We sell trumpets to orchestral players, and our dealers keep asking for a small high one with rotary valves for baroque parts. We need a four-valve rotary piccolo trumpet, supplied with a mouthpiece.

1. Pitch: high B-flat, an octave above the ordinary trumpet. The valves lower it by two, one, three and five semitones, each within 25 cents before the player corrects anything.
2. It must also tune down to A without spare parts, and hold its tuning against a 50 N push on the mouthpiece.
3. Notes with valves 1 and 3 together run sharp. The player must be able to flatten them by at least 25 cents while playing.
4. It takes players' own mouthpieces: standard trumpet shank, taper 1:20 on diameter, 9.7 mm at the tip, entering 25 mm.
5. Set to B-flat with the mouthpiece in, it fits our existing case well: 400 x 205 x 115 mm. Mass at most 1.2 kg.
6. Keys at most 22 mm apart, 8 to 15 mm of stroke under the fingertip, 1.5 to 4 N.
7. It survives 40 N on anything a finger presses while playing, 100 N where the right hand carries it, and a 50 N knock across the bell's rim.
8. Breath water must drain without dismantling. Finish is silver plate, and it must stand sweat.
9. A player can take out, oil and refit a valve with a small screwdriver, hex keys and a light mallet, without readjusting the action.
10. 200 a year, at a works cost of no more than 1,400 euros.

We have turning, milling, grinding, presswork, spinning, tube bending, brazing, polishing and assembly in house. Outside suppliers offer castings, forgings, laser cutting, plating, springs, mouldings, drawn tube and standard parts.

The designer's answer:

**Folding the air into the case**

High B-flat has a notional fundamental of 233 Hz, so the acoustic length is 345 / (2 x 233) = 0.74 m. Cup and bell account for part of that, and about 690 mm of real tube remains. The valve loops follow from 740 x (2^(n/12) - 1): 91, 44, 140 and 248 mm for two, one, three and five semitones. A is one semitone down, so the tuning pipe must pull out 44 mm.

The obvious order sends the air into valve 1, nearest the player, and out of valve 4 straight into the bell. The 245 mm bell then starts ahead of valve 4 and the instrument is about 490 mm long, against a case of 400. So I run the leadpipe past the valves, enter valve 4 first, come back through 3, 2 and 1, and turn the air forward again in a bow. That gives 362 mm.

The left hand holds the instrument between leadpipe and bell, where I want about 23 mm clear. With the bell in the plane of the tubes, that gap makes the instrument 208 mm wide, and the case has 205. I raise the bell 34 mm above the tubes instead: 183 mm wide, 103 mm deep.

The loops use one pair of drawn tube sizes: 11.5 mm outside with a 10.4 mm bore, and a 12.5 mm sleeve with an 11.6 mm bore. Walls of 1 mm would stand knocks better, but the bell has some 250 cm² of sheet, so going from 0.5 to 1 mm adds about 105 g there and about as much again in the tubes. That breaks the 1.2 kg limit. I stay near 0.5 mm, except in the 13 mm tubes of loops 1 and 4, on which the keywork stands.

**Valves**

The casings are 22 mm nickel silver with 27 mm caps, at 30 mm pitch. Valve 4 sits 17 mm to the side. In line with the others, its casing would foul the elbow of loop 3, whose axis would pass 14.2 mm from the valve's where 16.75 is needed.

The rotors are phosphor bronze, tapered 1:20, with 0.06 mm of clearance on the diameter and 0.06 mm of end float. The float changes the clearance by only 0.003 mm. Each runs in a fixed top bearing and a brass plate tapped into the open end. The screwed cap is only a cover, so oiling disturbs nothing. A tap on the spindle drives the plate out, and witness marks bring it back to its place.

Between neighbouring valves the air has to leave its port and turn parallel to the row within 15 mm of the valve axis. That is too tight for our tube benders, so thirteen identical knuckles are machined from nickel silver bar. One part made 2,600 times a year suits the cost aim better than several special fittings. Valve 2's crook, the bows of slides 1 and 3 and the tight elbows are pressed brass halves. The larger bends are mandrel-bent tube.

**Four keys under one hand**

Valves at 30 mm pitch don't suit fingers that want 22 mm or less. I set the keys at 19.5 mm on one 3 mm hinge rod, and joggle three of the four levers sideways to bring their ball joints in line with the cranks. Lever and crank swing in different planes. A cord linkage would allow that and weighs little, but it has to be tied and set again whenever a rotor comes out. Bought M2.5 ball joints come apart with one screw, and the rotor's stops sit on the casing, so alignment doesn't depend on the linkage.

The crank radius is 8 mm, so a quarter turn moves the ball 2 x 8 x sin 45° = 11.3 mm. On a lower arm of 41.2 mm that is about 15.5° of key. Two springs of 0.7 mm stainless wire lift each key with about 52 N mm, or 1.7 N at the middle of a plate, rising to 2.0 N.

For the sharp notes the player must lengthen slide 3. A finger ring on the slide is simplest, but the slide is on the far side from the left hand. A trigger lever reaches across instead. Its 41.5 mm arm swings 11° and pushes the slide 7.9 mm; both legs lengthen, so 15.8 mm is added. Springs draw it back with 4.4 N, and a polyurethane buffer stops the stroke.

The right hand lies on a 6 mm rail, held by thumbscrews in two sockets that also carry the key pillars. Under 100 N at its middle the rail sees at most 100 x 110.5 / 4 / 21.2 = 130 MPa. The post below sees 50 x 66 / 50.3 = 66 MPa. The relief in the tube of slide 1 sees about 50 MPa, and a gusset to the casing helps it. The knuckle under the other post, on valve 4, sees at most 50 x 90 / 49.4 = 91 MPa in its spigot.

**The bell**

A bell hammered from one sheet and bent while filled has only one long seam, but it takes hours of skilled handwork on each. At 1,400 euros I press the bow and stem in two halves of 0.5 mm brass C260 and spin only the flare. Butt joints in 0.5 mm sheet leave little area for braze, so the lower half fits between upright lips on the upper. That gives silver-brazed laps of 1.6 mm at the tail and 2.8 mm at the mouth, flush inside and out. The flare's neck is a cone that laps the stem by 1.7 mm.

**Making and assembling**

Casings, rotors, caps and bearing plates are turned; the running faces of casings and rotors are then ground. Levers and bridge are laser-cut. Steel parts are stainless, because plain steel would rust in sweat beside silver. Ball joints and small screws are bought.

Heat sets the order. First the knuckles, crook, ferrules, gusset and pillar mounts are brazed to the casings. Only then are the casing bores finished and the tubes of slide 1 reamed. Slides 3 and 4 are built on parallel pins, then hold their own outer tubes while these are soft-soldered to the block. Leadpipe tube and bell follow, then polishing and plating with running faces masked. With the slides back in their tubes, rotors, bearing plates and caps go in, then stops and cranks, the water key, and the keywork as one unit on its bridge. Rail, leadpipe and mouthpiece come last.

**Against the brief**

1. Valve pitch: to be tested. The loops add about 89, 45, 145 and 243 mm, within 10 cents by length alone. A fuller estimate of the bore puts valve 3 about 21 cents flat, and its slide can't go shorter than home. That is still within the 25 cents asked; if the test shows more, each leg must lose about 2.5 mm, worth 10 cents in all.
2. Tuning to A: met by geometry, with 13 mm of pipe still sealed before the clamp's slit. Holding 50 N needs about 50 / (0.1 x 2π) = 80 N of pull in the M3 wing screw, plus what closes the slit; to be tested with grease on the pipe.
3. Flattening: met, 1,731 x 15.8 / 974 = 28 cents.
4. Shank: met, 1:20, 9.7 mm, 25 mm in.
5. Size: met, 362 x 183 x 103 mm in 400 x 205 x 115 mm. Mass: met, about 1.11 kg of 1.2 kg, which leaves 90 g for the second water key and the changes under 6 and 7.
6. Key spacing: met, 19.5 mm. Stroke: met at the plate's middle. At 25 mm from the hinge it would be only 6.7 mm, so all four plates have their middles 31 mm out: 31 x 0.27 = 8.4 mm. Force: met there, 1.7 to 2.0 N. Further out the keys feel lighter, and at the end of the first three plates they start at 52 / 41 = 1.3 N, under the 1.5 N asked; 2 mm inside the middle the stroke drops below 8 mm. Stronger springs and plates further out are still to be worked out.
7. Keys at 40 N: to be tested on key 1, whose lever is the worst. Beside its hub, a lever 5 mm wide would see 40 x 31 / 11.8 = 105 MPa from the finger and 30 x 10.8 / 7.1 = 46 MPa because its ball sits to the side, close to the yield of brazed nickel silver. The key levers are therefore 6 mm wide, for 40 x 31 / 17.2 + 30 x 10.8 / 8.6 = 110 MPa. With the finger at the plate's end that becomes 40 x 41 / 17.2 + 40 x 10.8 / 8.6 = 145 MPa, so the lever must get more section beside its hub. The knee of the longest push rod, which is stainless steel, sees 30 x 7.6 / 1.53 = 149 MPa. Trigger at 40 N: to be tested. Its lever sees about 105 MPa, or 135 MPa at the plate's end, and needs the same. In its bracket, a stem of 9 x 3 mm would see 40 x 52 / 13.5 = 154 MPa, again close to yield, so the stem is 4 mm thick, for 40 x 52 / 24 = 87 MPa. The buffer takes 80 N on 21 mm², which would probably crush cork. It is polyurethane of about 90 Shore A, which makes the stop harder; it is glued and replaceable. Rail: not shown. 100 N at its middle gives 130 MPa at most, but close to valve 4's post it could put up to 100 x 90 / 49.4 = 182 MPa in the brazed knuckle, which would yield. That joint needs a gusset to its casing, as on valve 1. Bell at 50 N: to be tested. The closed stem bends at 50 x 101.5 / 111 = 46 MPa against about 100 for annealed brass, but this relies on both seams. An open half alone would yield far below 50 N.
8. Water: missed. A sprung key on bow 4 drains loop 4 and, with valve 4 held down, the leadpipe; what gets past valve 4 has to be blown or tipped out of the bell. The bell's bow needs a second water key, beside its seam, to let that out. Still to be worked out is a place where its nipple, saddle and lever clear the leadpipe, the clamp and the left hand; it adds a little mass and cost. Finish: silver plate, with stainless steel for the unplated outer metal parts; how it stands sweat isn't shown until the plate's thickness is set and tested.
9. Service: met by layout, though the crank's ball screw wants a fresh drop of removable thread-locker; how hard a tap frees the bearing plate is to be tested. Slides 1 and 4 pull out by hand, slide 3 after one knurled screw.
10. Cost: not costed; parts and hours must be priced at 200 a year before release. The pressed bell, the common knuckle, the shared tube sizes and the bought joints serve it.

One more compromise is slide 1. It has only 9.5 mm of reamed bore, so it can be pulled just a few millimetres before it loses guidance.

The model that follows doesn't have the second water key yet, nor the changes that 6 and 7 call for in springs, plates, levers and valve 4's gusset, and this holds up its release.

design.py (build123d, millimetres) builds the pieces and their assembly, and ends with product, the parts list, where each made piece names the folder of its shop programs. Its other words: bodies: what moves as one, the first standing still; joins: how the copies of a body hold; joints: a tree, each at 0 in the pose drawn; after: joints that move first; holds_by: the pair that keeps a setting, or hand, or load; loose: taken away before the rest moves; stops: copies that meet at the end of a range; loops: pins that close a linkage; springs: their two ends; order: each copy with the way it comes from, and how far; show: about six seconds of the product at work; stands: false if it is held, hung or bolted down; comes_out: pulls right out; yearly: how many are made in a year; spec: the ratings, loads, sizes and flows of such a product; tolerances: datums, sizes and fits that matter, by piece. Part 1 of 2:

FILE: design.py
"""Four-valve rotary piccolo trumpet in high B-flat. z = 0 is the plane of the tubes; the whole is then lifted by FLOOR."""
from math import acos, asin, atan2, cos, degrees, hypot, pi, radians, sin, sqrt, tan

from build123d import *


# Tubes
BORE, TUBE, SLEEVE, SOCKET, INNER = 10.4, 11.5, 12.5, 11.6, 11.55  # INNER slides in SOCKET, TUBE is soldered in it
SHEET = 0.5
MOUNT_TUBE, LAP = 13, 2.5  # the tubes that carry the keywork are thicker
RELIEF, RELIEF_LONG = 11.8, 2  # in the outer tubes of slide 1, between the knuckle's spigot and the reamed bore

# Valves: place, and the side on which the crank swings
PITCH, WAY = 30, 8.5
VALVES = [(PITCH, 0, -1), (0, 0, -1), (-PITCH, 0, 1), (-61.5, -2 * WAY, 1)]
X1, X3, X4, Y4 = VALVES[0][0], VALVES[2][0], *VALVES[3][:2]
CASING, CASING_TOP, CASING_END, TOP_PLATE, CAP_PITCH = 22, 13, -11.5, 23.5, 0.5
CHAMBER, CHAMBER_HALF, JOURNAL, SHORT_JOURNAL, SQUARE = 20, 8, 6, 5, 4
ROTOR_TAPER, ROTOR_PLAY, JOURNAL_PLAY, END_FLOAT, PLATE_PRESS = 1 / 20, 0.06, 0.03, 0.06, 0.025  # on the diameter, but for the float
WEB, PASSAGE_R, MARK, MARK_DEEP = 1.6, 30, 1, 0.3
CHAMBER_TOP = CHAMBER - 2 * CHAMBER_HALF * ROTOR_TAPER
PLATE_END, SPINDLE_END, CAP_TOP, CAP_THREAD_END, CAP_D, CAP_RECESS = -13, -15, -8.5, -12, 27, 8.5
KNUCKLE, KNUCKLE_DOME, KNUCKLE_END, SLEEVE_START = 12.2, 8, 14.5, 11
FERRULE, LONG_FERRULE = PITCH - 2 * SLEEVE_START, X3 - X4 - 2 * SLEEVE_START  # between the knuckles' shoulders
KNUCKLES = [[(0, -1), (180, 1), (90, -1), (90, 1)], [(0, -1), (180, 1)], [(0, -1), (180, 1), (90, -1), (180, -1)], [(0, 1), (180, 1), (90, 1)]]  # heading, side
ROTOR_TURNS = (0, 0, 0, 90)  # at rest each rotor joins inlet to outlet, past its loop
SWING, CRANK, STOP_PIN, BUMPER, BUMPER_SEAT = 90, 8, 3, 4, 3.5
ARM_Z, HUB_TOP, BALL_Z = 19, 25.5, 30.5
STOP_BASE, STOP_HIGH, STOP_MOUTH, STOP_STEP = 1.5, 5, -3.6, 1.5
STOP_SCREWS = [(7, 4.4), (7, -4.4)]
BUMPER_ANGLE = radians(SWING / 2) + acos(1 - ((STOP_PIN + BUMPER) / 2 / CRANK) ** 2 / 2)
BUMPERS = [(-CRANK * cos(BUMPER_ANGLE), side * CRANK * sin(BUMPER_ANGLE)) for side in (1, -1)]

# Loops: with their slides home they add about 89, 45, 145 and 243 mm to 690 mm of open tube: two, one, three and five semitones
CROOK_R, CROOK_Y = 8, 9.5
ELBOW_R, BOW_LEG = 7, 3
BOW1_Y, BOW3_Y, BOW4_X, BOW4_R, FAR_Y = 30.5, 40, -114.5, 23.5, 39
SHORT_HEAD, LONG_HEAD, KNOB_ANGLE = 4.5, 7.5, 28
BEAD, BEAD_LONG = 13.5, 2
HEAD_WALL = 0.8  # round the bows of slides 1 and 3
SLIDE_FERRULE = LONG_HEAD - BEAD_LONG
LEG3_X = X3 - KNUCKLE_END - LAP - ELBOW_R
BOW3_R, BOW3_X = (X3 + WAY - LEG3_X) / 2, (X3 + WAY + LEG3_X) / 2
NEAR_Y, RETURN_X = Y4 - WAY, X4 - WAY
MOUTH1, MOUTH3, MOUTH4 = BOW1_Y - SHORT_HEAD, BOW3_Y - SHORT_HEAD, BOW4_X + LONG_HEAD
OUTER_1, OUTER_3A, OUTER_3B = MOUTH1 - SLEEVE_START, MOUTH3 - SLEEVE_START, MOUTH3 - WAY - ELBOW_R
OUTER_4A, OUTER_4B = X4 - SLEEVE_START - MOUTH4, RETURN_X - ELBOW_R - MOUTH4
RETURN, ELBOW_FERRULE = FAR_Y - ELBOW_R - Y4 - SLEEVE_START, KNUCKLE_END + LAP - SLEEVE_START
STAY_ROD, STAY_START, LONG_STAY_X, SHORT_STAY_X = 3.5, 6.6, -101.5, 48
SLIDE_STAY_Y, GUSSET_W, GUSSET_HIGH, GUSSET_END = 30, 6, 14, 25

# Leadpipe, clamp and mouthpiece
LEAD_Y, INLET_R, INLET_START, INLET_SLEEVE = -36, 18, 11.3, 16.5
OUTER_FROM, OUTER_TO, SLIT, SLIT_LONG = -35, 59.5, 1, 16
RECEIVER_FROM, RECEIVER_TO = 85, 117.5
SHANK_TIP, SHANK_TAPER, SHANK_IN = 9.7, 1 / 20, 25  # standard trumpet shank
SHANK_GAP, VENTURI, PIPE_FROM, PIPE_OUT = 3, 8.4, -15, 8  # in tune with the leadpipe PIPE_OUT from home
PIPE_TO = RECEIVER_TO - SHANK_IN - SHANK_GAP
MOUTHPIECE = 80
CUP, CUP_DEEP, THROAT, THROAT_END = 16.6, 6, 4, 70  # a shallow piccolo cup
BACKBORE_EXIT, BACKBORE_WAIST, BACKBORE_LONG, BACKBORE_STRAIGHT = 8.1, 5.2, 62.5, 12  # it runs out parallel, leaving 0.8 of wall at the shank's tip
COLLAR, COLLAR_LONG, LUG, LUG_OFF, LUG_HALF = 14.4, 7, 6, 9.2, 4.5
WING_LONG, PADDLE, PADDLE_FROM = 14.5, 2.8, 2.5
FLOOR = LUG_HALF + WING_LONG

# Bell
BELL_Y, BELL_Z, BELL_TAIL, BELL_LONG, BELL_D = -46, 34, 56.5, 245, 100
STEM_ROWS = [(6.3, 0), (6.5, 56), (7.1, 94), (7.7, 120), (8.8, 146), (10.4, 171), (11.8, 187), (13.4, 201), (15, 210.5), (17.3, 219.5)]  # radius, length
FLARE_ROWS, SEAM_SLOPE = [STEM_ROWS[-1], (22.5, 229.5), (29, 236.5), (37, 241.5)], 19
SEAM_GAP, NECK_SLOPE, NECK_LAP = 0.05, 30, 2  # the brazed scarfs: their gap, and the cone on the flare's neck
RIM_WIRE, RIM_SLOPE, RIM_CURL = 2, 72, 260
RIM_R, RIM_STOCK = BELL_D / 2 - RIM_WIRE / 2 - SHEET, 0.96 * radians(RIM_CURL) * (RIM_WIRE + SHEET) / 2
BELL_BOW_R, BOW_TAIL, BOW_FERRULE = hypot(BELL_Y + WAY, BELL_Z) / 2, BELL_TAIL - X1 - KNUCKLE_END - 0.2, 14
BRACE_T, BRACE_W, BRACE_FOOT, BRACE_DISH = 2, 7, 17, 0.9
BRACES = [(13.5, 1, LEAD_Y), (-87, -1, NEAR_Y)]  # middle of the curve, the way its feet point, the tube below

# Hand rail and pillars
RAIL, RAIL_Y, RAIL_Z, RAIL_R = 6, 84, 21, 10
PILLARS, PILLAR, POST_Y = (X1 + WAY, -72), 6, 18
POST, POST_FOOT = 8, 10.5
RAIL_SOCKET, RAIL_COLLAR, SOCKET_FROM, RAIL_FROM, SOCKET_TO, THUMB_Y = 9, 12.5, 12, 13.5, 43.5, 33

# Keywork
HINGE_Y, HINGE_Z, HINGE_ROD, HINGE_BORE, HINGE_TUBE = 39, 60.5, 3, 3.05, 4.5
BRIDGE_Z, BRIDGE_T, BRIDGE_W, BRIDGE_END = 50, 2.5, 10, 5.5
KEY_1, KEY_PITCH, LEVER_T, LEVER_W, KEY_W, HUB = 11, 19.5, 3, 5, 6, 7.5  # the key levers are wider than the others
LEVER_EDGE, LEVER_BLEND = 0.6, 3
KEYS = [KEY_1 - k * KEY_PITCH for k in range(4)]
LUGS = [KEY_1 + (0.5 - k) * KEY_PITCH for k in range(5)]
END_PLAY, ROD_END, ROD_RELIEF, NUT_LONG = 0.4, 5, 1, 5.4
LEVER_HUB, LEVER_EYE, LEVER_LEAN = (-9, 16), 29, 26  # from the knee, along and across the lower arm
JOGGLES, JOGGLE_FROM, JOGGLE_RUN, JOGGLE_R = (6.75, -4.25, 8.75, 0), 2.5, 11, 3
KEY_SLOPE, KEY_ARM, PLATE_MIDDLE, PLATE_LONG, PLATE_4_LONG = 20, 32, 31, 20, 27
PLATE_W, PLATE_T, PLATE_EDGE = 16, 2.5, 2
BALL, BALL_W, EYE, EYE_T, SHANK_END = 6.5, 5, 9.5, 3.6, 12  # bought M2.5 ball joint
PUSH_ROD, ROD_GAP, ROD_DIP, ROD_R = 2.5, 7, 35, 4
BALL_OFF = (LEVER_T + BALL_W) / 2

# Trigger
TRIGGER_X, TRIGGER_Y, TRIGGER_Z, TRIGGER_ARM, TRIGGER_ROOT, TRIGGER_SLOPE, TRIGGER_SWING = -35.5, 16, 53.5, 41.5, 7.5, 8, 11
TRIGGER_PLATE, TRIGGER_BLEND = 25, 1.2
AXLE, AXLE_BORE, AXLE_THREAD, TRIGGER_AXLE, WATER_AXLE = 3, 3.1, 3.8, 18, 10  # bought shoulder screws, M2
BRACKET_T, BRACKET_GAP, BRACKET_DEEP, BRACKET_W = 3, 14.9, 10, 5
BRACKET_STEM, STEM_T, BRACKET_SLOT, BRACKET_RISE, BRACKET_FOOT = 9, 4, 8, (9, 16), (18.5, 27.5)
BRACKET_SCREWS = [(TRIGGER_X + side * 7.25, HINGE_Y - 1.5) for side in (1, -1)]
BUFFER_LONG, BUFFER_T, BUFFER_DROP, STOP_Y, STOP_SEAT = 7, 2, 17.5, 5.2, 4.3

# Water key, about the centre of the far corner of bow 4
WATER_ANGLE, WATER_PIVOT, NIPPLE_ANGLE, NIPPLE_TOP = 15, 37, 22, 9.5
WATER_TAIL, WATER_SLOPE, WATER_T = 38, 8, 2.5
PAD, PAD_T, PAD_SQUEEZE, CUSHION_T = 8, 3, 0.35, 1.5
SADDLE_GAP, SEAT_EAR, THREAD_EAR, SADDLE_LONG, SADDLE_DEEP = 8.4, 1.5, 3.5, 6, 5
GAP_LOW = -(WATER_T + END_PLAY) / 2
SADDLE_LOW, SADDLE_HIGH = GAP_LOW - THREAD_EAR, GAP_LOW + SADDLE_GAP + SEAT_EAR

UP, BASE = Vector(0, 0, 1), (Align.CENTER, Align.CENTER, Align.MIN)


def radial(radius, angle):
    return Vector(radius * cos(radians(angle)), radius * sin(radians(angle)))


def turned(*corners):
    """A half section of (radius, z) or (radius, z, fillet), revolved about z."""
    with BuildPart() as part:
        with BuildSketch(Plane.XZ) as half:
            Polygon(*[corner[:2] for corner in corners], align=None)
            for r, z, *radius in corners:
                if radius:
                    fillet(half.vertices().sort_by_distance((r, z, 0))[0], radius[0])
        revolve(axis=Axis.Z)
    return part.part


def ring(outer, inner, length):
    with BuildPart() as part:
        Cylinder(outer / 2, length, align=BASE)
        if inner:
            Hole(inner / 2)
    return part.part


def coped(blank, *tubes):
    """The blank, hollowed to sit on tubes (diameter, z) that run along y."""
    with BuildPart() as part:
        add(blank)
        for diameter, z in tubes:
            with Locations((0, 0, z)):
                Cylinder(diameter / 2, 30, rotation=(90, 0, 0), mode=Mode.SUBTRACT)
    return part.part


def knurled(blank, diameter, teeth):
    with BuildPart() as part:
        add(blank)
        with BuildSketch():
            with PolarLocations(diameter / 2 + 0.1, teeth):
                Rectangle(0.5, 0.5, rotation=45)
        extrude(amount=20, both=True, mode=Mode.SUBTRACT)
    return part.part


def bent(diameter, bore, rows):
    """Tube or wire that starts along x and bends toward y, by rows of (straight, turn about the stock, bend angle, radius, pitch)."""
    at, ahead, side, edges = Vector(), Vector(1, 0, 0), Vector(0, 1, 0), []
    for straight, turn, angle, radius, pitch in [(*row, 0, 0, 0, 0)[:5] for row in rows]:
        edges.append(Edge.make_line(at, at + ahead * straight))
        at, side = edges[-1] @ 1, side.rotate(Axis((0, 0, 0), ahead), turn)
        if angle:
            centre, spin, arcs = at + side * radius, Axis((0, 0, 0), ahead.cross(side)), 2 * round(angle / 120) if pitch else 1
            for swept in [angle * (k + 1) / arcs for k in range(arcs)]:
                edges.append(Edge.make_tangent_arc(edges[-1] @ 1, edges[-1] % 1, centre - side.rotate(spin, swept) * radius + spin.direction * pitch * swept / 360))
            at, ahead, side = edges[-1] @ 1, ahead.rotate(spin, angle), side.rotate(spin, angle)
    with BuildPart() as part:
        with BuildSketch(Plane.YZ):
            Circle(diameter / 2)
            if bore:
                Circle(bore / 2, mode=Mode.SUBTRACT)
        sweep(path=Wire(edges))
    return part.part


# ---- Valves
def marked(blank, z, *headings):
    """Witness marks across the face at z, which looks down."""
    with BuildPart() as part:
        add(blank)
        with BuildSketch(Plane.XY.offset(z)):
            for heading in headings:
                Rectangle(2 * CASING, MARK, rotation=heading)
        extrude(amount=MARK_DEEP, mode=Mode.SUBTRACT)
    return part.part


def casing_blank(stock=0):
    """stock stays in both bores and on the faces that set the rotor's float until the knuckles are brazed on."""
    r, top, journal, end, roof = CASING / 2, TOP_PLATE / 2, JOURNAL / 2 - stock, CASING_END - stock, CHAMBER_HALF - stock
    return turned((CHAMBER / 2 - stock, end), (r - 0.3, end), (r, CASING_END + 0.3), (r, CASING_TOP - 2), (top, CASING_TOP - 1.3, 0.5), (top, CASING_TOP, 0.5), (4.25, CASING_TOP),
                  (4.25, ARM_Z - 0.3), (journal, ARM_Z - 0.3), (journal, roof + 0.3), (journal + 0.3, roof), (CHAMBER_TOP / 2 - stock, roof), (CHAMBER / 2 - stock, -CHAMBER_HALF))  # M22 x 0.5 at the open end


def make_casing():
    with BuildPart() as part:
        add(marked(casing_blank(), CASING_END, 0))
        with PolarLocations(0, 2, start_angle=45, angular_range=180):
            Cylinder(BORE / 2, 2 * CASING, rotation=(0, 90, 0), mode=Mode.SUBTRACT)
        with Locations(*[(x, y, CASING_TOP) for x, y in STOP_SCREWS]):
            Hole(1, 3.7)  # M2
    return part.part


def rotor_corners(stock=0):
    """The running faces: short journal, shoulder, tapered body, shoulder, long journal. stock stays on them until the passages are cut."""
    end, long, short = CHAMBER_HALF - END_FLOAT / 2, (JOURNAL - JOURNAL_PLAY) / 2 + stock, (SHORT_JOURNAL - JOURNAL_PLAY) / 2 + stock
    body = [((CHAMBER - ROTOR_PLAY - (z + CHAMBER_HALF) * ROTOR_TAPER) / 2 + stock, z) for z in (0.4 - end, end - 0.4)]
    return [(short, SPINDLE_END + 0.3), (short, -end - stock), (4, -end - stock), (4, 0.4 - end), *body, (4, end - 0.4), (4, end + stock), (long, end + stock), (long, HUB_TOP - 0.3)]


def rotor_blank(stock=0):
    """Ground, then lapped into its own casing."""
    return turned((0, SPINDLE_END), (SHORT_JOURNAL / 2 - 0.3, SPINDLE_END), *rotor_corners(stock), (0, HUB_TOP - 0.3))


def make_rotor():
    with BuildPart() as part:
        add(marked(rotor_blank(), SPINDLE_END, 0))  # the mark lies along the web
        for side in (1, -1):  # the two passages
            middle = side * (PASSAGE_R + WEB / 2)
            with BuildSketch(Plane.YZ):
                with Locations((middle - side * (PASSAGE_R - 10), 0)):
                    RectangleRounded(20, BORE, 5)
            revolve(axis=Axis((0, middle, 0), UP), mode=Mode.SUBTRACT)
        with BuildSketch(Plane.XY.offset(ARM_Z)):
            Circle(JOURNAL)
            Rectangle(SQUARE - JOURNAL_PLAY, SQUARE - JOURNAL_PLAY, rotation=45, mode=Mode.SUBTRACT)
        extrude(amount=10, mode=Mode.SUBTRACT)
        with Locations((0, 0, HUB_TOP - 0.3)):
            Hole(1.25, 7.5)  # M2.5
    return part.part


def plate_blank():
    r, hole = (CHAMBER + PLATE_PRESS) / 2, SHORT_JOURNAL / 2
    return turned((hole + 0.3, -CHAMBER_HALF), (r - 0.2, -CHAMBER_HALF), (r, -CHAMBER_HALF - 0.6), (r, CASING_END), (10.5, CASING_END), (10.5, PLATE_END), (3.75, PLATE_END),
                  (3.75, SPINDLE_END), (hole, SPINDLE_END), (hole, -CHAMBER_HALF - 0.3))


def make_bearing_plate():
    """Tapped in up to its flange with its marks on the casing's; they show both ends of the rotor's swing. A tap on the spindle drives it out."""
    return marked(plate_blank(), SPINDLE_END, 0, 90)


def cap_blank():
    r, core = CASING / 2, CASING / 2 - CAP_PITCH / 2
    return turned((r, CAP_TOP), (12, CAP_TOP), (12, -11.7), (CAP_D / 2, -12, 0.5), (CAP_D / 2, -13.9, 0.5), (5.25, -15), (5.25, -18, 2), (0, -18),
                  (0, SPINDLE_END - 0.5), (CAP_RECESS / 2, SPINDLE_END - 0.5), (CAP_RECESS / 2, PLATE_END), (core, PLATE_END), (core, CAP_THREAD_END), (r, CAP_THREAD_END))  # M22 x 0.5


def make_cap():
    return knurled(cap_blank(), CAP_D, 80)


def horseshoe():
    with BuildSketch() as outline:
        Circle(TOP_PLATE / 2 - 0.25)
        Circle(4.6, mode=Mode.SUBTRACT)
        split(bisect_by=Plane.YZ.offset(STOP_MOUTH))
    return outline.sketch


def make_stop_plate():
    with BuildPart() as part:
        extrude(horseshoe(), STOP_HIGH)
        with Locations((STOP_STEP, 0, STOP_BASE)):
            Box(30, 30, 10, align=(Align.MIN, Align.CENTER, Align.MIN), mode=Mode.SUBTRACT)
        with Locations(*BUMPERS):
            Hole(BUMPER_SEAT / 2)
        with Locations(*STOP_SCREWS):
            Hole(1.1)
    return part.part


def make_bumper():
    return ring(BUMPER, 0, STOP_HIGH)  # squeezed an eighth in its seat, and trimmed until the ports line up


def make_stop_arm():
    top = BALL_Z - BALL_W / 2
    with BuildPart() as part:
        with BuildSketch(Plane.XY.offset(ARM_Z)):
            Circle(4.5)
            lean = degrees(acos((4.5 - 2.5) / CRANK))
            Polygon(radial(4.5, -lean), radial(2.5, -lean) + (CRANK, 0), radial(2.5, lean) + (CRANK, 0), radial(4.5, lean), align=None)
            with Locations((CRANK, 0)):
                Circle(2.5)
            Rectangle(SQUARE, SQUARE, mode=Mode.SUBTRACT)
        extrude(amount=HUB_TOP - ARM_Z)
        with Locations((CRANK, 0, HUB_TOP)):
            Cylinder(2.3, top - HUB_TOP, align=BASE)
        with Locations((CRANK, 0, CASING_TOP + 1)):
            Cylinder(STOP_PIN / 2, ARM_Z - CASING_TOP - 1, align=BASE)
        with Locations((CRANK, 0, top)):
            Hole(1.25, 6.6)  # M2.5
    return part.part


# ---- Tubes and slides
def knuckle_blank():
    """Along z, from its mouth to its dome. The shoulder squares and stops the tube that is put on."""
    r, lap = KNUCKLE / 2, KNUCKLE_END - SLEEVE_START
    long = KNUCKLE_END - KNUCKLE_DOME + r
    return turned((0, 0), (TUBE / 2, 0), (TUBE / 2, lap), (r, lap), (r, long, r - 0.5), (0, long))


def make_knuckle():
    """Cut from bar, since tube can't be bent so tightly here"""
    with BuildPart() as part:
        add(knuckle_blank())
        deep = KNUCKLE_END - KNUCKLE_DOME + BORE / 2
        add(turned((0, 0), (BORE / 2, 0), (BORE / 2, deep, 5), (0, deep)), mode=Mode.SUBTRACT)
        with Locations((WAY, 0, KNUCKLE_END)):
            Cylinder(CASING / 2, 20, rotation=(90, 0, 0), mode=Mode.SUBTRACT)
    return part.part


def tight_bend(diameter, radius, angle, leg):
    """A solid bend about the origin, symmetric about y."""
    with BuildPart() as part:
        with BuildLine():
            arc = CenterArc((0, 0), radius, 90 - angle / 2, angle)
            if leg:
                Line(arc @ 0 - (arc % 0) * leg, arc @ 0)
                Line(arc @ 1, arc @ 1 + (arc % 1) * leg)
        with BuildSketch(Plane(arc @ 0 - (arc % 0) * leg, z_dir=arc % 0)):
            Circle(diameter / 2)
        sweep()
    return part.part


def half_shell(radius, angle, leg):
    """Two pressed halves, brazed together, since this tube bends to R18 at the tightest"""
    with BuildPart() as part:
        add(tight_bend(TUBE, radius, angle, leg))
        add(tight_bend(TUBE - 2 * SHEET, radius, angle, leg), mode=Mode.SUBTRACT)
        split(bisect_by=Plane.XY)
    return part.part


CROOK, BOW_1, BOW_3, ELBOW = (CROOK_R, 330, 0), (WAY, 180, BOW_LEG), (BOW3_R, 180, BOW_LEG), (ELBOW_R, 90, LAP - 0.2)


def make_crook_half():
    with BuildPart() as part:
        add(half_shell(*CROOK))
        with Locations((0, -CROOK_Y)):
            Hole(CASING / 2)
    return part.part


def make_bow_1_half():
    return half_shell(*BOW_1)


def make_bow_3_half():
    return half_shell(*BOW_3)


def make_elbow_half():
    return half_shell(*ELBOW)


BOW_4 = [(BOW_LEG, 0, 90, BOW4_R), (FAR_Y - NEAR_Y - 2 * BOW4_R, 0, 90, BOW4_R), (BOW_LEG,)]
INLET_TANGENT = INLET_R * tan(pi / 8)
INLET = [((Y4 - LEAD_Y) * sqrt(2) - INLET_TANGENT - INLET_START, 0, 45, INLET_R), (PIPE_FROM - PIPE_OUT - (X4 + Y4 - LEAD_Y) - INLET_TANGENT,)]

DRAIN = Plane(Vector(BOW_LEG, BOW4_R) + radial(BOW4_R, WATER_ANGLE + NIPPLE_ANGLE - 90), z_dir=radial(1, WATER_ANGLE + NIPPLE_ANGLE - 90))


def make_bow_4():
    with BuildPart() as part:
        add(bent(TUBE, BORE, BOW_4))
        with Locations(DRAIN):
            Cylinder(1.5, TUBE, align=BASE, mode=Mode.SUBTRACT)
    return part.part


def make_inlet_elbow():
    return bent(TUBE, BORE, INLET)


def make_inlet_sleeve():
    return coped(turned((SOCKET / 2, 8), (SLEEVE / 2, 8), (SLEEVE / 2, INLET_SLEEVE), (SOCKET / 2, INLET_SLEEVE)), (CASING, 0))

def make_sleeve(length):
    """Ferrules and outer slide tubes."""
    return ring(SLEEVE, SOCKET, length)


def make_outer_tube_1():
    """From z = 0: the socket that is brazed on the knuckle, a relief in which the reamer ends, and the bore of the slide."""
    lap = KNUCKLE_END - SLEEVE_START
    relief = [(SOCKET / 2, lap + RELIEF_LONG), (RELIEF / 2, lap + RELIEF_LONG), (RELIEF / 2, lap + 0.3), (SOCKET / 2, lap)]
    return turned((SOCKET / 2, 0), (MOUNT_TUBE / 2, 0), (MOUNT_TUBE / 2, OUTER_1), (SOCKET / 2, OUTER_1), *relief)


def make_gusset():
    """Stays the two tubes of slide 1, and leads the load of the post on one of them into the casing."""
    with BuildPart() as part:
        Box(GUSSET_W, GUSSET_END, GUSSET_HIGH, align=(Align.CENTER, Align.MIN, Align.CENTER))
        Hole(CASING / 2)
        with Locations((WAY, 0), (-WAY, 0)):
            Cylinder(MOUNT_TUBE / 2, 2 * GUSSET_END, rotation=(90, 0, 0), mode=Mode.SUBTRACT)
    return part.part


def make_return_tube():
    first, last = KNUCKLE_END - SLEEVE_START, RETURN - LAP
    return turned((SOCKET / 2, 0), (MOUNT_TUBE / 2, 0), (MOUNT_TUBE / 2, RETURN), (SOCKET / 2, RETURN), (SOCKET / 2, last + 0.2), (BORE / 2, last - 0.3), (BORE / 2, first + 0.5), (SOCKET / 2, first))


def slide_leg(length, *head):
    """z = 0 is the shoulder of the bead, which meets the outer tube."""
    return turned((BORE / 2, -length), (INNER / 2 - 0.2, -length), (INNER / 2, 0.4 - length), (INNER / 2, 0), (BEAD / 2, 0, 0.4), (BEAD / 2, 1.3, 0.5), *head)


def make_inner_slide(length):
    """Slides 1 and 3: the bow sits in the head."""
    r, floor = SOCKET / 2 + HEAD_WALL, SHORT_HEAD - BOW_LEG - 0.1
    return slide_leg(length, (r, BEAD_LONG), (r, SHORT_HEAD), (SOCKET / 2, SHORT_HEAD), (SOCKET / 2, floor), (BORE / 2, floor - 0.4))


def make_inner_slide_4():
    """Its spigot and the bow meet in a ferrule of drawn tube."""
    end = LONG_HEAD - BOW_LEG - 0.1
    return slide_leg(INNER_4, (SLEEVE / 2, BEAD_LONG), (TUBE / 2, BEAD_LONG), (TUBE / 2, end), (BORE / 2, end))


INNER_1, INNER_3A, INNER_3B, INNER_4 = MOUTH1 - KNUCKLE_END - 0.2, MOUTH3 - KNUCKLE_END - 0.2, OUTER_3B - LAP - 0.2, OUTER_4B - LAP - 0.2


def knob_blank():
    return turned((0, 5), (2.5, 5), (2.5, 6), (1.3, 7.1, 0.6), (1.3, 7.9, 0.6), (2.5, 9, 1.5), (2.5, 12.5, 1.6), (0, 12.5))


def make_pull_knob():
    return coped(knob_blank(), (TUBE, 0))


def foot_blank():
    hole = STAY_ROD / 2 + 0.05
    return turned((hole, 5), (3.5, 5), (3.5, 6.7), (2.5, 7.7), (2.5, 11), (hole, 11))


def make_stay_foot():
    return coped(foot_blank(), (SLEEVE, 0))


def make_stay_rod(span):
    return ring(STAY_ROD, 0, span - 2 * STAY_START)


# ---- Leadpipe and mouthpiece
def make_outer_leadpipe():
    long = OUTER_TO - OUTER_FROM
    with BuildPart() as part:
        add(make_sleeve(long))
        with BuildSketch(Plane.XZ):
            with Locations((0, long - SLIT_LONG)):
                Circle(1)
                Rectangle(SLIT, SLIT_LONG, align=(Align.CENTER, Align.MIN))
        extrude(amount=SLEEVE, mode=Mode.SUBTRACT)
    return part.part


def make_leadpipe():
    long = PIPE_TO - PIPE_FROM
    return turned((BORE / 2, 0), (INNER / 2 - 0.2, 0), (INNER / 2, 0.4), (INNER / 2, long), (VENTURI / 2, long))  # conical bore


def make_receiver():
    long, seat = RECEIVER_TO - RECEIVER_FROM, PIPE_TO - RECEIVER_FROM
    mouth = SHANK_TIP + SHANK_IN * SHANK_TAPER  # takes a standard trumpet shank
    return turned((SOCKET / 2, 0), (6.4, 0, 0.3), (6.4, long, 0.3), (mouth / 2, long), ((mouth - (long - seat - 0.6) * SHANK_TAPER) / 2, seat + 0.6), (SOCKET / 2, seat + 0.1))


def make_mouthpiece():
    outside = [(SHANK_TIP / 2, 0), ((SHANK_TIP + 34 * SHANK_TAPER) / 2, 34), (5.7, 45, 0.5), (3.8, 47, 1.2), (3.8, 50, 1.2), (5.7, 52.5, 1), (3.6, 55, 1.5), (3.6, 57.7, 1.2), (8.4, 61, 5),
               (8.4, 68), (9, 69, 0.6), (8.4, 70), (8.4, 73, 4), (13, 77, 1.2), (13, MOUTHPIECE, 1.8)]
    floor = MOUTHPIECE - CUP_DEEP
    inside = [(CUP / 2, MOUTHPIECE, 1.2), (6.8, floor + 2.2, 4), (THROAT / 2, floor, 2), (THROAT / 2, THROAT_END), (BACKBORE_WAIST / 2, BACKBORE_LONG),
              (BACKBORE_EXIT / 2, BACKBORE_STRAIGHT), (BACKBORE_EXIT / 2, 0)]
    return turned(*outside, *inside)


def make_clamp_collar():
    """z along the tube, the screw along y."""
    with BuildPart() as part:
        Cylinder(COLLAR / 2, COLLAR_LONG)
        with BuildSketch(Plane.XZ):
            with Locations((LUG_OFF, 0)):
                Circle(LUG / 2)
                Rectangle(5, LUG, align=(Align.MAX, Align.CENTER))
        extrude(amount=LUG_HALF, both=True)
        Hole(SLEEVE / 2 + 0.05)
        Box(20, SLIT, 20, align=(Align.MIN, Align.CENTER, Align.CENTER), mode=Mode.SUBTRACT)
        for diameter, side in ((3, 1), (3.2, -1)):  # M3 and its clearance
            with Locations((LUG_OFF, 0, 0)):
                Cylinder(diameter / 2, LUG_HALF, rotation=(-90 * side, 0, 0), align=BASE, mode=Mode.SUBTRACT)
    return part.part


def wing_blank():
    return turned((0, 9), (1.2, 9), (1.5, 8.7), (1.5, 0), (2.4, 0), (2.4, -1.2), (1.3, -2.4, 0.6), (1.3, -4.3, 2.5), (3.75, -8.2, 5), (3.75, -WING_LONG, 3), (0, -WING_LONG))  # M3


def thumb_blank():
    return turned((0, 4.8), (1.2, 4.8), (1.5, 4.5), (1.5, 0), (2.2, 0), (2.2, -0.8), (1.3, -1.8, 0.6), (1.3, -3, 0.8), (4.6, -5, 3.5), (4.6, -12, 3.8), (0, -12))  # M3


def paddled(blank):
    with BuildPart() as part:
        add(blank)
        with Locations(*[(0, side * (PADDLE / 2 + 3), -PADDLE_FROM - 10) for side in (1, -1)]):
            Box(12, 6, 20, mode=Mode.SUBTRACT)
    return part.part


def make_wing_screw():
    return paddled(wing_blank())


def make_thumbscrew():
    return paddled(thumb_blank())


# ---- Bell
def stem_line():
    """The outside of the bell as (radius, length), from the bow to the flare."""
    return Edge.make_spline([*map(Vector, STEM_ROWS)], [Vector(0, 1), radial(1, 90 - SEAM_SLOPE)])


def flare_line():
    """The same from there on, up to where it meets the rim wire."""
    return Edge.make_spline([*map(Vector, FLARE_ROWS), Vector(RIM_R, BELL_LONG) + radial(RIM_WIRE / 2, 180 - RIM_SLOPE)], [radial(1, 90 - SEAM_SLOPE), radial(1, 90 - RIM_SLOPE)])


def under(line, depth):
    """Points at that depth under the bell's outside."""
    return [line @ (k / 60) + (line % (k / 60)).rotate(Axis.Z, 90) * depth for k in range(61)]


def bell_radius(x):
    return stem_line().find_intersection_points(Axis((0, BELL_TAIL - x, 0), (1, 0, 0)))[0].X


def stem_body(depth=0, past=0):
    """Tail, tapering bow and stem as a solid, depth under their outside and running past both ends. The bow's centre is the origin."""
    line, first, last = stem_line(), TUBE / 2 - depth, STEM_ROWS[0][0] - depth
    points = under(line, depth)
    end = points[-1] + (line % 1) * (past + 1)
    with BuildPart() as part:
        with BuildSketch(Plane((0, BELL_BOW_R), (0, 1, 0), UP)):
            with BuildLine():
                Spline(*points, tangents=[line % 0, line % 1])
                Polyline(points[-1], end, (0, end.Y), (0, 0), points[0])
            make_face()
        revolve(axis=Axis((0, BELL_BOW_R, 0), (1, 0, 0)))
        split(bisect_by=Plane.YZ.offset(-STEM_ROWS[-1][1] - past))
        for k in range(13):
            with BuildSketch(Plane(radial(BELL_BOW_R, 15 * k - 90), radial(1, 15 * k - 90), radial(1, 15 * k))):
                Circle(first + (last - first) * k / 12)
        loft()
        with Locations((0, -BELL_BOW_R)):
            Cylinder(first, BOW_TAIL + past, rotation=(0, -90, 0), align=BASE)
    return part.part


def stem_plan(depth):
    """The outline of tail, bow and stem in their own plane, depth under their outside."""
    return section(stem_body(depth, 2), Plane.XY)


def mouth_cone():
    """The countersink that takes the flare's neck, as (radius, length) of both its ends."""
    mouth = Vector(STEM_ROWS[-1]) + radial(SEAM_GAP, -NECK_SLOPE)
    return [mouth + radial(reach, 90 - NECK_SLOPE) for reach in (-2 * NECK_LAP, 1)]


def make_stem_half(upper):
    inner, outer = mouth_cone()
    with BuildPart() as part:
        add(stem_body())
        add(stem_body(SHEET, 2), mode=Mode.SUBTRACT)
        if upper:
            extrude(stem_plan(SHEET), BELL_BOW_R, dir=UP, mode=Mode.SUBTRACT)
        else:
            extrude(stem_plan(SHEET + SEAM_GAP), BELL_BOW_R, dir=UP, mode=Mode.INTERSECT)
        with Locations(Plane((-inner.Y, BELL_BOW_R), z_dir=(-1, 0, 0))):
            Cone(inner.X, outer.X, outer.Y - inner.Y, align=BASE, mode=Mode.SUBTRACT)
    return part.part


def make_bell(rolled=True):
    """The spun flare. Its neck is turned to a cone, which laps into the stem."""
    outside = flare_line()
    inside = under(outside, SHEET)
    neck = outside @ 0 - radial(NECK_LAP, 90 - NECK_SLOPE)
    land = inside[0] + (outside % 0) * (neck.Y - inside[0].Y) / cos(radians(SEAM_SLOPE))
    with BuildPart() as part:
        with BuildSketch(Plane.XZ):
            with BuildLine():
                add(outside)
                Spline(*inside, tangents=[outside % 0, outside % 1])
                Polyline(outside @ 0, neck, land, inside[0])
                if rolled:
                    rim = [CenterArc((RIM_R, BELL_LONG), RIM_WIRE / 2 + wall, 180 - RIM_SLOPE, -RIM_CURL) for wall in (0, SHEET)]
                else:
                    rim = [Line(p, p + (outside % 1) * RIM_STOCK) for p in (outside @ 1, inside[-1])]
                Line(rim[0] @ 1, rim[1] @ 1)
            make_face()
        revolve(axis=Axis.Z)
    return part.part


def make_rim_wire():
    with BuildPart() as part:
        Torus(RIM_R, RIM_WIRE / 2 - 0.01)
    return part.part


def brace_curve(x, way, y):
    """Inner radius and angle of the curve that lays one foot on the tube and one along the bell."""
    near, far = bell_radius(x), bell_radius(x + way * BRACE_FOOT)
    lean = atan2(far - near, BRACE_FOOT)
    return (hypot(BELL_Y - y, BELL_Z) - SLEEVE / 2 - near + 2 * BRACE_DISH) / (1 + 1 / cos(lean)) - BRACE_T, 180 + degrees(lean)


def brace_foot():
    with BuildSketch() as leaf:
        Polygon((0, -BRACE_W / 2), (9, -BRACE_W / 2), (BRACE_FOOT, -0.6), (BRACE_FOOT, 0.6), (9, BRACE_W / 2), (0, BRACE_W / 2), align=None)
        fillet(leaf.vertices().filter_by_position(Axis.X, 4, 11), 8)
    return leaf.sketch


def brace_seats(x, way, y):
    """What each foot is dished to, tube and bell: (radius, the frame of the foot's outer face)."""
    radius, angle = brace_curve(x, way, y)
    middle = Pos(0, 0, radius + BRACE_T)
    return (SLEEVE / 2, Location()), (max(bell_radius(x), bell_radius(x + way * BRACE_FOOT)), middle * Rot(0, angle, 0) * middle.inverse())


def make_brace(x, way, y):
    radius, angle = brace_curve(x, way, y)
    curve = Axis((0, 0, radius + BRACE_T), (0, 1, 0))
    with BuildPart() as part:
        foot = extrude(brace_foot(), BRACE_T, dir=UP)
        revolve(foot.faces().sort_by(Axis.X)[0], curve, angle)
        add(foot.mirror(Plane.YZ).rotate(curve, angle))
        for seat, face in brace_seats(x, way, y):
            with Locations(face * Pos(0, 0, BRACE_DISH - seat)):
                Cylinder(seat, 3 * BRACE_FOOT, rotation=(0, 90, 0), mode=Mode.SUBTRACT)
    return part.part


# ---- Hand rail and pillars
HAND_RAIL = [(RAIL_Y - RAIL_R - RAIL_FROM, 0, 90, RAIL_R), (PILLARS[0] - PILLARS[1] - 2 * RAIL_R, 0, 90, RAIL_R), (RAIL_Y - RAIL_R - RAIL_FROM,)]


def make_hand_rail():
    return bent(RAIL, 0, HAND_RAIL)


def post_blank():
    return turned((0, 2.8), (POST_FOOT / 2, 2.8), (POST_FOOT / 2, 7), (POST / 2, 9), (POST / 2, RAIL_Z - 2), (0, RAIL_Z - 2))


def make_socket_post():
    return coped(post_blank(), (MOUNT_TUBE, 0), (RAIL_SOCKET, RAIL_Z))


def socket_blank():
    r, collar, hole = RAIL_SOCKET / 2, RAIL_COLLAR / 2, RAIL / 2 + 0.05
    return turned((0, SOCKET_FROM), (r, SOCKET_FROM, 0.5), (r, THUMB_Y - 5), (collar, THUMB_Y - 3), (collar, SOCKET_TO, 0.8), (hole, SOCKET_TO), (hole, RAIL_FROM), (0, RAIL_FROM))


def make_rail_socket():
    with BuildPart() as part:
        add(socket_blank())
        with Locations((0, 0, THUMB_Y)):
            Cylinder(1.5, RAIL_COLLAR, rotation=(0, 90, 0), align=BASE, mode=Mode.SUBTRACT)  # M3
    return part.part


def pillar_blank():
    top = BRIDGE_Z - RAIL_Z
    return turned((0, 5), (3.6, 5), (3.6, 6.9), (PILLAR / 2, 7.9), (PILLAR / 2, top), (1.5, top), (1.5, top - 8), (0, top - 8))  # M3


def make_pillar():
    return coped(pillar_blank(), (RAIL_COLLAR, 0))


# ---- Keywork
def bridge_outline():
    with BuildSketch() as outline:
        with Locations((sum(PILLARS) / 2, 0)):
            RectangleRounded(PILLARS[0] - PILLARS[1] + 2 * BRIDGE_END, BRIDGE_W, 1.5)
        with Locations(*[(x, 0) for x in LUGS]):
            Rectangle(LEVER_T + 0.15, LEVER_T + 0.15, mode=Mode.SUBTRACT)
        with Locations(*[(x, 0) for x in PILLARS]):
            Circle(1.7, mode=Mode.SUBTRACT)
    return outline.sketch


def make_bridge():
    with BuildPart() as part:
        extrude(bridge_outline(), BRIDGE_T)
        with Locations(*[(x, y - HINGE_Y) for x, y in BRACKET_SCREWS]):
            Hole(1.25)  # M2.5
    return part.part


def lug_outline():
    foot, tenon = BRIDGE_Z + BRIDGE_T - HINGE_Z, LEVER_T / 2
    with BuildSketch() as outline:
        with BuildLine():
            eye = CenterArc((0, 0), 3.3, 90, -135)
            waist = TangentArc(eye @ 1, (3.3, foot), tangent=eye % 1)
            Polyline(waist @ 1, (tenon, foot), (tenon, foot - BRIDGE_T), (0, foot - BRIDGE_T))
            mirror(about=Plane.YZ)
        make_face()
    return outline.sketch


def make_bridge_lug():
    with BuildPart() as part:
        extrude(lug_outline(), LEVER_T / 2, both=True)
        Hole(HINGE_BORE / 2)
    return part.part


ROD_SPAN = LUGS[0] - LUGS[-1] + LEVER_T + END_PLAY  # the nuts tighten on its shoulders, clear of the lugs


def make_hinge_rod():
    half = [(r, ROD_SPAN / 2 + z) for r, z in ((HINGE_ROD / 2, 0), (0.95, 0), (0.95, ROD_RELIEF), (1.25, ROD_RELIEF), (1.25, ROD_END - 0.3), (0.95, ROD_END), (0, ROD_END))]
    return turned(*[(r, -z) for r, z in half[::-1]], *half)  # M2.5 at both ends


def nut_blank():
    return turned((1.25, 0), (2.75, 0), (2.75, 3), (4, 3, 0.3), (4, NUT_LONG - 0.3, 0.3), (1.25, NUT_LONG))  # M2.5


def make_rod_nut():
    return knurled(nut_blank(), 8, 26)


def make_hinge_tube(gap, bore):
    return ring(HINGE_TUBE, bore, gap - END_PLAY)


def bar(start, end, wide=LEVER_W):
    """A round-ended stroke of a lever's outline."""
    middle = (Vector(start) + Vector(end)) / 2
    return SlotCenterPoint(middle, end, wide, mode=Mode.PRIVATE)


def lever_outline(stretch=0):
    """x runs from the knee down the lower arm, which is longer by stretch before it is joggled."""
    hub, eye = Vector(LEVER_HUB), Vector(LEVER_EYE + stretch, 0)
    with BuildSketch() as outline:
        SlotArc(Edge.make_tangent_arc((0, 0), (-1, 0), hub), KEY_W)
        add([bar((0, 0), eye, KEY_W), bar(hub, hub + radial(KEY_ARM, 90 - LEVER_LEAN - KEY_SLOPE), KEY_W)])
        with Locations(hub):
            Circle(HUB / 2)
        with Locations(eye):
            Circle(KEY_W / 2 + 0.5)
        fillet([corner for corner in outline.vertices() if min((Vector(corner) - boss).length for boss in (hub, eye)) < 0.6 * HUB], LEVER_BLEND)
    return outline.sketch


def blade(outline):
    """A lever's flat blank, with its edges rounded by tumbling."""
    with BuildPart() as part:
        extrude(outline, LEVER_T / 2, both=True)
        fillet(part.faces().filter_by(Plane.XY).edges(), LEVER_EDGE)
    return part.part


def make_lever(joggle):
    """Of even section"""
    end = JOGGLE_FROM + JOGGLE_RUN + 4
    with BuildPart() as part:
        add(flat := blade(lever_outline()))
        if joggle:
            with Locations((0, -4)):
                Box(40, 8, 8, align=(Align.MIN, Align.MIN, Align.CENTER), mode=Mode.SUBTRACT)
            with BuildLine(Plane.XZ):
                FilletPolyline((0, 0), (JOGGLE_FROM, 0), (JOGGLE_FROM + JOGGLE_RUN, joggle), (end, joggle), radius=JOGGLE_R + LEVER_T / 2)
            with BuildSketch(Plane.YZ):
                RectangleRounded(KEY_W, LEVER_T, LEVER_EDGE)
            sweep()
            add(Pos(0, 0, joggle) * flat.split(Plane.YZ.offset(end)))
        with Locations(LEVER_HUB):
            Hole(HINGE_TUBE / 2 + 0.025)
        with Locations((LEVER_EYE, 0)):
            Hole(1.25)  # M2.5
    return part.part


def make_plate(long):
    with BuildPart() as part:
        with BuildSketch():
            with BuildLine():  # a four-arc oval
                end, side = 0.8 * PLATE_W / 2, PLATE_W / 2
                reach = long / 2 - end
                flank = (reach**2 + side**2 - end**2) / (2 * (side - end))
                angle = degrees(atan2(flank - side, reach))
                CenterArc((reach, 0), end, -angle, 2 * angle)
                CenterArc((-reach, 0), end, 180 - angle, 2 * angle)
                CenterArc((0, side - flank), flank, angle, 180 - 2 * angle)
                CenterArc((0, flank - side), flank, 180 + angle, 180 - 2 * angle)
            make_face()
        extrude(amount=PLATE_T)
        fillet(part.edges().group_by(Axis.Z)[0], PLATE_EDGE)
    return part.part


def torsion(wire, radius, turns, free, rest, slope, reach, side, tail, thick=LEVER_T, wide=LEVER_W):
    """A spring about z beside a lever that slopes down along +x. Its tail lies on the edge at rest, its hook under the lever.
    Gives the wire, its bending rows, the preload in degrees, where it starts, and the two points that press."""
    pitch, curl, rest = wire + 0.07, 2 * wire, Vector(rest)
    hook = Vector(reach, -(wide + wire) / 2 - 0.1).rotate(Axis.Z, -slope)
    first = degrees(atan2(rest.Y, rest.X) - acos((radius + wire / 2) / rest.length))
    last = degrees(atan2(hook.Y, hook.X) + acos(radius / hook.length))
    wound = (first - last) % 360 + 360 * turns
    leg = sqrt(rest.length**2 - (radius + wire / 2) ** 2) + 1.5
    near = thick / 2 + wire / 2 + 0.15
    far = side * (near + pitch * wound / 360)
    rows = [(leg, 0, wound, radius, side * pitch), (sqrt(hook.length**2 - radius**2) - curl, -90 * side, 90, curl), (near + thick / 2 - curl,)]
    at, ahead = radial(radius, first) + radial(leg, first + 90), first - 90
    if tail:  # it drops behind the edge and ends in a loop
        droop = 20
        at += radial(curl, first) - radial(curl, first - droop) + radial(tail - 3.5, first + 90 - droop) - radial(2 * curl, first - droop)
        rows, ahead = [(3.5, 0, 180, curl), (tail, 180, droop, curl), (leg, 180, *rows[0][2:]), *rows[1:]], first + 90 - droop
    return dict(wire=wire, rows=rows, free=free, start=Plane(at + UP * far, radial(1, ahead), -UP), rest=rest + UP * far, hook=hook)


KEY_SPRINGS = [torsion(0.7, 3, 7, 95, (BRIDGE_W / 2, BRIDGE_Z + BRIDGE_T - HINGE_Z), KEY_SLOPE, 12 + side, side, 10.5, wide=KEY_W) for side in (1, -1)]

TRIGGER_SPRINGS = [torsion(1, 3.2, 4, 55, (0.15, -BRACKET_DEEP), TRIGGER_SLOPE, 15 + side, side, 6) for side in (1, -1)]  # they draw slide 3 home with 4.4 N
WATER_SPRING = torsion(1.1, 3, 3, 33, (SADDLE_LONG / 2, 0.2 - SADDLE_DEEP), WATER_SLOPE, 9, 1, 0, WATER_T)  # 8 N on the pad


def make_spring(spring):
    return bent(spring["wire"], 0, spring["rows"])


def make_joint_eye():
    with BuildPart() as part:
        add(turned((0, -EYE_T / 2), (EYE / 2, -EYE_T / 2, 0.6), (EYE / 2, EYE_T / 2, 0.6), (0, EYE_T / 2)))
        add(turned((0, 3), (1.5, 3), (2.25, 6), (2.25, SHANK_END), (PUSH_ROD / 2, SHANK_END), (PUSH_ROD / 2, ROD_GAP - 1), (0, ROD_GAP - 1)), rotation=(0, 90, 0))
        Sphere(BALL / 2 + 0.02, mode=Mode.SUBTRACT)
    return part.part

def make_joint_ball():
    with BuildPart() as part:
        Sphere(BALL / 2)
        Box(BALL + 1, BALL + 1, BALL_W, mode=Mode.INTERSECT)
        Hole(1.3)
    return part.part


# The linkage: each key's hinge frame (x to the finger, y up), its lever, and the balls at both ends of its rod
HINGES = [Plane((x, HINGE_Y, HINGE_Z), (0, 1, 0), (1, 0, 0)).location for x in KEYS]
LEVERS = [hinge * Rot(0, 0, LEVER_LEAN - 90) * Pos(-Vector(LEVER_HUB)) for hinge in HINGES]
LOW_BALLS = [lever * Pos(LEVER_EYE, 0, joggle - side * BALL_OFF) * Rot(90 + 90 * side, 0, 0) for lever, joggle, (x, y, side) in zip(LEVERS, JOGGLES, VALVES)]
ARMS = [Pos(x, y) * Rot(0, 0, 90 - side * (90 - SWING / 2)) for x, y, side in VALVES]
TOP_BALLS = [arm * Pos(CRANK, 0, BALL_Z) for arm in ARMS]
DROP = BALL_Z - LOW_BALLS[0].position.Z


def link(k):
    """The level way from the crank, the rod's knee, and its distance from the crank."""
    top, low = TOP_BALLS[k].position, LOW_BALLS[k].position + UP * DROP
    way = (low - top).normalized()
    knee = low - way * DROP / tan(radians(ROD_DIP))
    return way, knee, (knee - top).length


def push_rod(k):
    tangent = ROD_R * tan(radians(ROD_DIP / 2))
    return [(link(k)[2] - ROD_GAP - tangent, 0, ROD_DIP, ROD_R), (DROP / sin(radians(ROD_DIP)) - ROD_GAP - tangent,)]


def make_push_rod(k):
    return bent(PUSH_ROD, 0, push_rod(k))  # M2.5 at both ends


def key_swing(k):
    """The key's angle once the rotor has made its quarter turn."""
    top, low = TOP_BALLS[k].position, LOW_BALLS[k].position
    crank, arm = Vector(2 * VALVES[k][1] - top.Y - HINGE_Y, top.Z - HINGE_Z), Vector(low.Y - HINGE_Y, low.Z - HINGE_Z)
    return crank.get_angle(arm) - degrees(acos((crank.length**2 + arm.length**2 - (low.Y - top.Y) ** 2 - DROP**2) / (2 * crank.length * arm.length)))


# ---- Trigger
TRIGGER = Plane((TRIGGER_X, TRIGGER_Y, TRIGGER_Z), (0, -1, 0), (-1, 0, 0)).location
TRIGGER_BALL = TRIGGER * Pos(0, -TRIGGER_ARM, BALL_OFF)
SLIDE_BALL = Pos(BOW3_X, BOW3_Y + BOW3_R, TRIGGER_Z - TRIGGER_ARM)
TRIGGER_LINK = SLIDE_BALL.position - TRIGGER_BALL.position
TRIGGER_STROKE = TRIGGER_ARM * sin(radians(TRIGGER_SWING)) + sqrt(TRIGGER_LINK.Y**2 - (TRIGGER_ARM * (1 - cos(radians(TRIGGER_SWING)))) ** 2) - TRIGGER_LINK.Y
PRESSED = [p.rotate(Axis.Z, -TRIGGER_SWING) for p in (radial(TRIGGER_ROOT, -TRIGGER_SLOPE), Vector(0, -TRIGGER_ARM))]
PRESSED_LEAN = atan2(PRESSED[0].X - PRESSED[1].X, PRESSED[0].Y - PRESSED[1].Y)
BUFFER_Y = LEVER_W / 2 / cos(PRESSED_LEAN) - PRESSED[1].X + (BUFFER_DROP + PRESSED[1].Y) * tan(PRESSED_LEAN)  # behind the axle, where the pressed lever lies flat on it
BUFFER = Pos(BUFFER_Y, -BUFFER_DROP) * Rot(0, 0, degrees(PRESSED_LEAN))  # the middle of its face, from the side


def trigger_outline():
    with BuildSketch() as outline:
        add([bar((0, 0), radial(TRIGGER_PLATE + PLATE_LONG / 2, -TRIGGER_SLOPE)), bar(radial(TRIGGER_ROOT, -TRIGGER_SLOPE) - (0, 0.2), (0, -TRIGGER_ARM))])
        Circle(HUB / 2)
        with Locations((0, -TRIGGER_ARM)):
            Circle(3)
        fillet(outline.vertices().filter_by_position(Axis.X, -HUB, TRIGGER_PLATE), TRIGGER_BLEND)
    return outline.sketch


def make_trigger_lever():
    with BuildPart() as part:
        add(blade(trigger_outline()))
        Hole(HINGE_TUBE / 2 + 0.025)
        with Locations((0, -TRIGGER_ARM)):
            Hole(1.25)  # M2.5
    return part.part


def bracket_outline():
    """From the side: the axle is the origin, and the foot lies under the bridge."""
    top, low = BRIDGE_Z - TRIGGER_Z, -BRACKET_DEEP - BRACKET_T
    hollows = [(BRACKET_W, top), (BRACKET_RISE[1], top - STEM_T)]
    with BuildSketch() as outline:
        Polygon(radial(HUB / 2, 200), (1, low), (BRACKET_RISE[0], low), hollows[1], (BRACKET_FOOT[1], top - STEM_T), (BRACKET_FOOT[1], top), hollows[0], radial(HUB / 2, 20), align=None)
        fillet([outline.vertices().sort_by_distance(corner)[0] for corner in hollows], 4.5)
        Circle(HUB / 2)
    return outline.sketch


def make_trigger_bracket():
    half = BRACKET_GAP / 2 + BRACKET_T
    with BuildPart() as part:
        with BuildSketch(Plane.YZ):
            add(bracket_outline())
        extrude(amount=half, both=True)
        with Locations((0, BRACKET_SLOT, -BRACKET_DEEP)):
            Box(BRACKET_GAP, 20, 20, align=(Align.CENTER, Align.MAX, Align.MIN), mode=Mode.SUBTRACT)
        with Locations(*[(side * (BRACKET_STEM / 2 + 5), BRACKET_W) for side in (1, -1)]):  # room for levers 3 and 4
            Box(10, BRACKET_FOOT[0] - BRACKET_W, 40, align=(Align.CENTER, Align.MIN, Align.CENTER), mode=Mode.SUBTRACT)
        with Locations(*[(x - TRIGGER_X, y - TRIGGER_Y) for x, y in BRACKET_SCREWS]):
            Hole(1.4)
        with Locations((0, STOP_Y)):
            Hole(STOP_SEAT / 2)
        for diameter, side in ((2, -1), (AXLE_BORE, 1)):  # M2 and the axle's seat
            Cylinder(diameter / 2, 20, rotation=(0, 90 * side, 0), align=BASE, mode=Mode.SUBTRACT)
    return part.part


def stop_outline():
    """From the side, about the axle: a tenon in the bracket, and a finger that backs the buffer."""
    root, tip = -BRACKET_DEEP - BRACKET_T, (BUFFER * Pos(BUFFER_T, -BUFFER_LONG / 2)).position
    with BuildSketch() as outline:
        Polygon(tip, tip + (2.5, 0), (BRACKET_RISE[0], root), (tip.X - (root - tip.Y) * tan(PRESSED_LEAN), root), align=None)
        with Locations((STOP_Y, root)):
            Rectangle(LEVER_T, BRACKET_T, align=(Align.CENTER, Align.MIN))
    return outline.sketch


def make_trigger_stop():
    with BuildPart() as part:
        extrude(stop_outline(), LEVER_T / 2, both=True)
    return part.part


def block(long, wide, thick):
    with BuildPart() as part:
        with BuildSketch():
            RectangleRounded(long, wide, 0.5)
        extrude(amount=thick)
    return part.part


def make_trigger_buffer():
    return block(BUFFER_LONG, LEVER_T, BUFFER_T)


def ball_post_blank():
    top = SLIDE_BALL.position.Z - BALL_W / 2
    return turned((3.5, 4), (3.5, 6.3), (2.4, 7.6), (2.4, top), (1.25, top), (1.25, 4))  # M2.5


def make_ball_post():
    return coped(ball_post_blank(), (TUBE, 0))


def make_trigger_rod():
    return ring(PUSH_ROD, 0, TRIGGER_LINK.length - 2 * ROD_GAP)  # M2.5 at both ends


# ---- Water key
CORNER = Pos(BOW4_X, FAR_Y - BOW4_R) * Rot(0, 0, WATER_ANGLE)
WATER = CORNER * Pos(0, WATER_PIVOT)
NIPPLE = CORNER * Rot(0, 0, NIPPLE_ANGLE) * Pos(0, BOW4_R) * Plane((0, 0, 0), UP, (0, 1, 0)).location
TAIL_TIP = Vector(WATER_TAIL, -LEVER_W / 2 - CUSHION_T).rotate(Axis.Z, WATER_ANGLE - WATER_SLOPE)
WATER_SWING = round(degrees(atan2(TAIL_TIP.Y, TAIL_TIP.X) + asin((WATER.position.Y - FAR_Y - SLEEVE / 2) / TAIL_TIP.length)), 1)  # until the cushion meets the tube
CUP_BACK = NIPPLE_TOP - PAD_SQUEEZE + PAD_T + 1


def nipple_blank():
    return turned((1.5, 4), (3.4, 4), (3.4, 6), (2.5, 6.5), (2.5, NIPPLE_TOP - 0.8), (1.9, NIPPLE_TOP), (1.5, NIPPLE_TOP))


def make_nipple():
    return coped(nipple_blank(), (TUBE, 0))


def make_pad():
    return ring(PAD, 0, PAD_T)


def make_pad_cup():
    r = PAD / 2 + 0.05
    return turned((0, -1), (r, -1), (r, -2.5), (r + 0.8, -2.5), (r + 0.8, 0, 0.6), (0, 0))
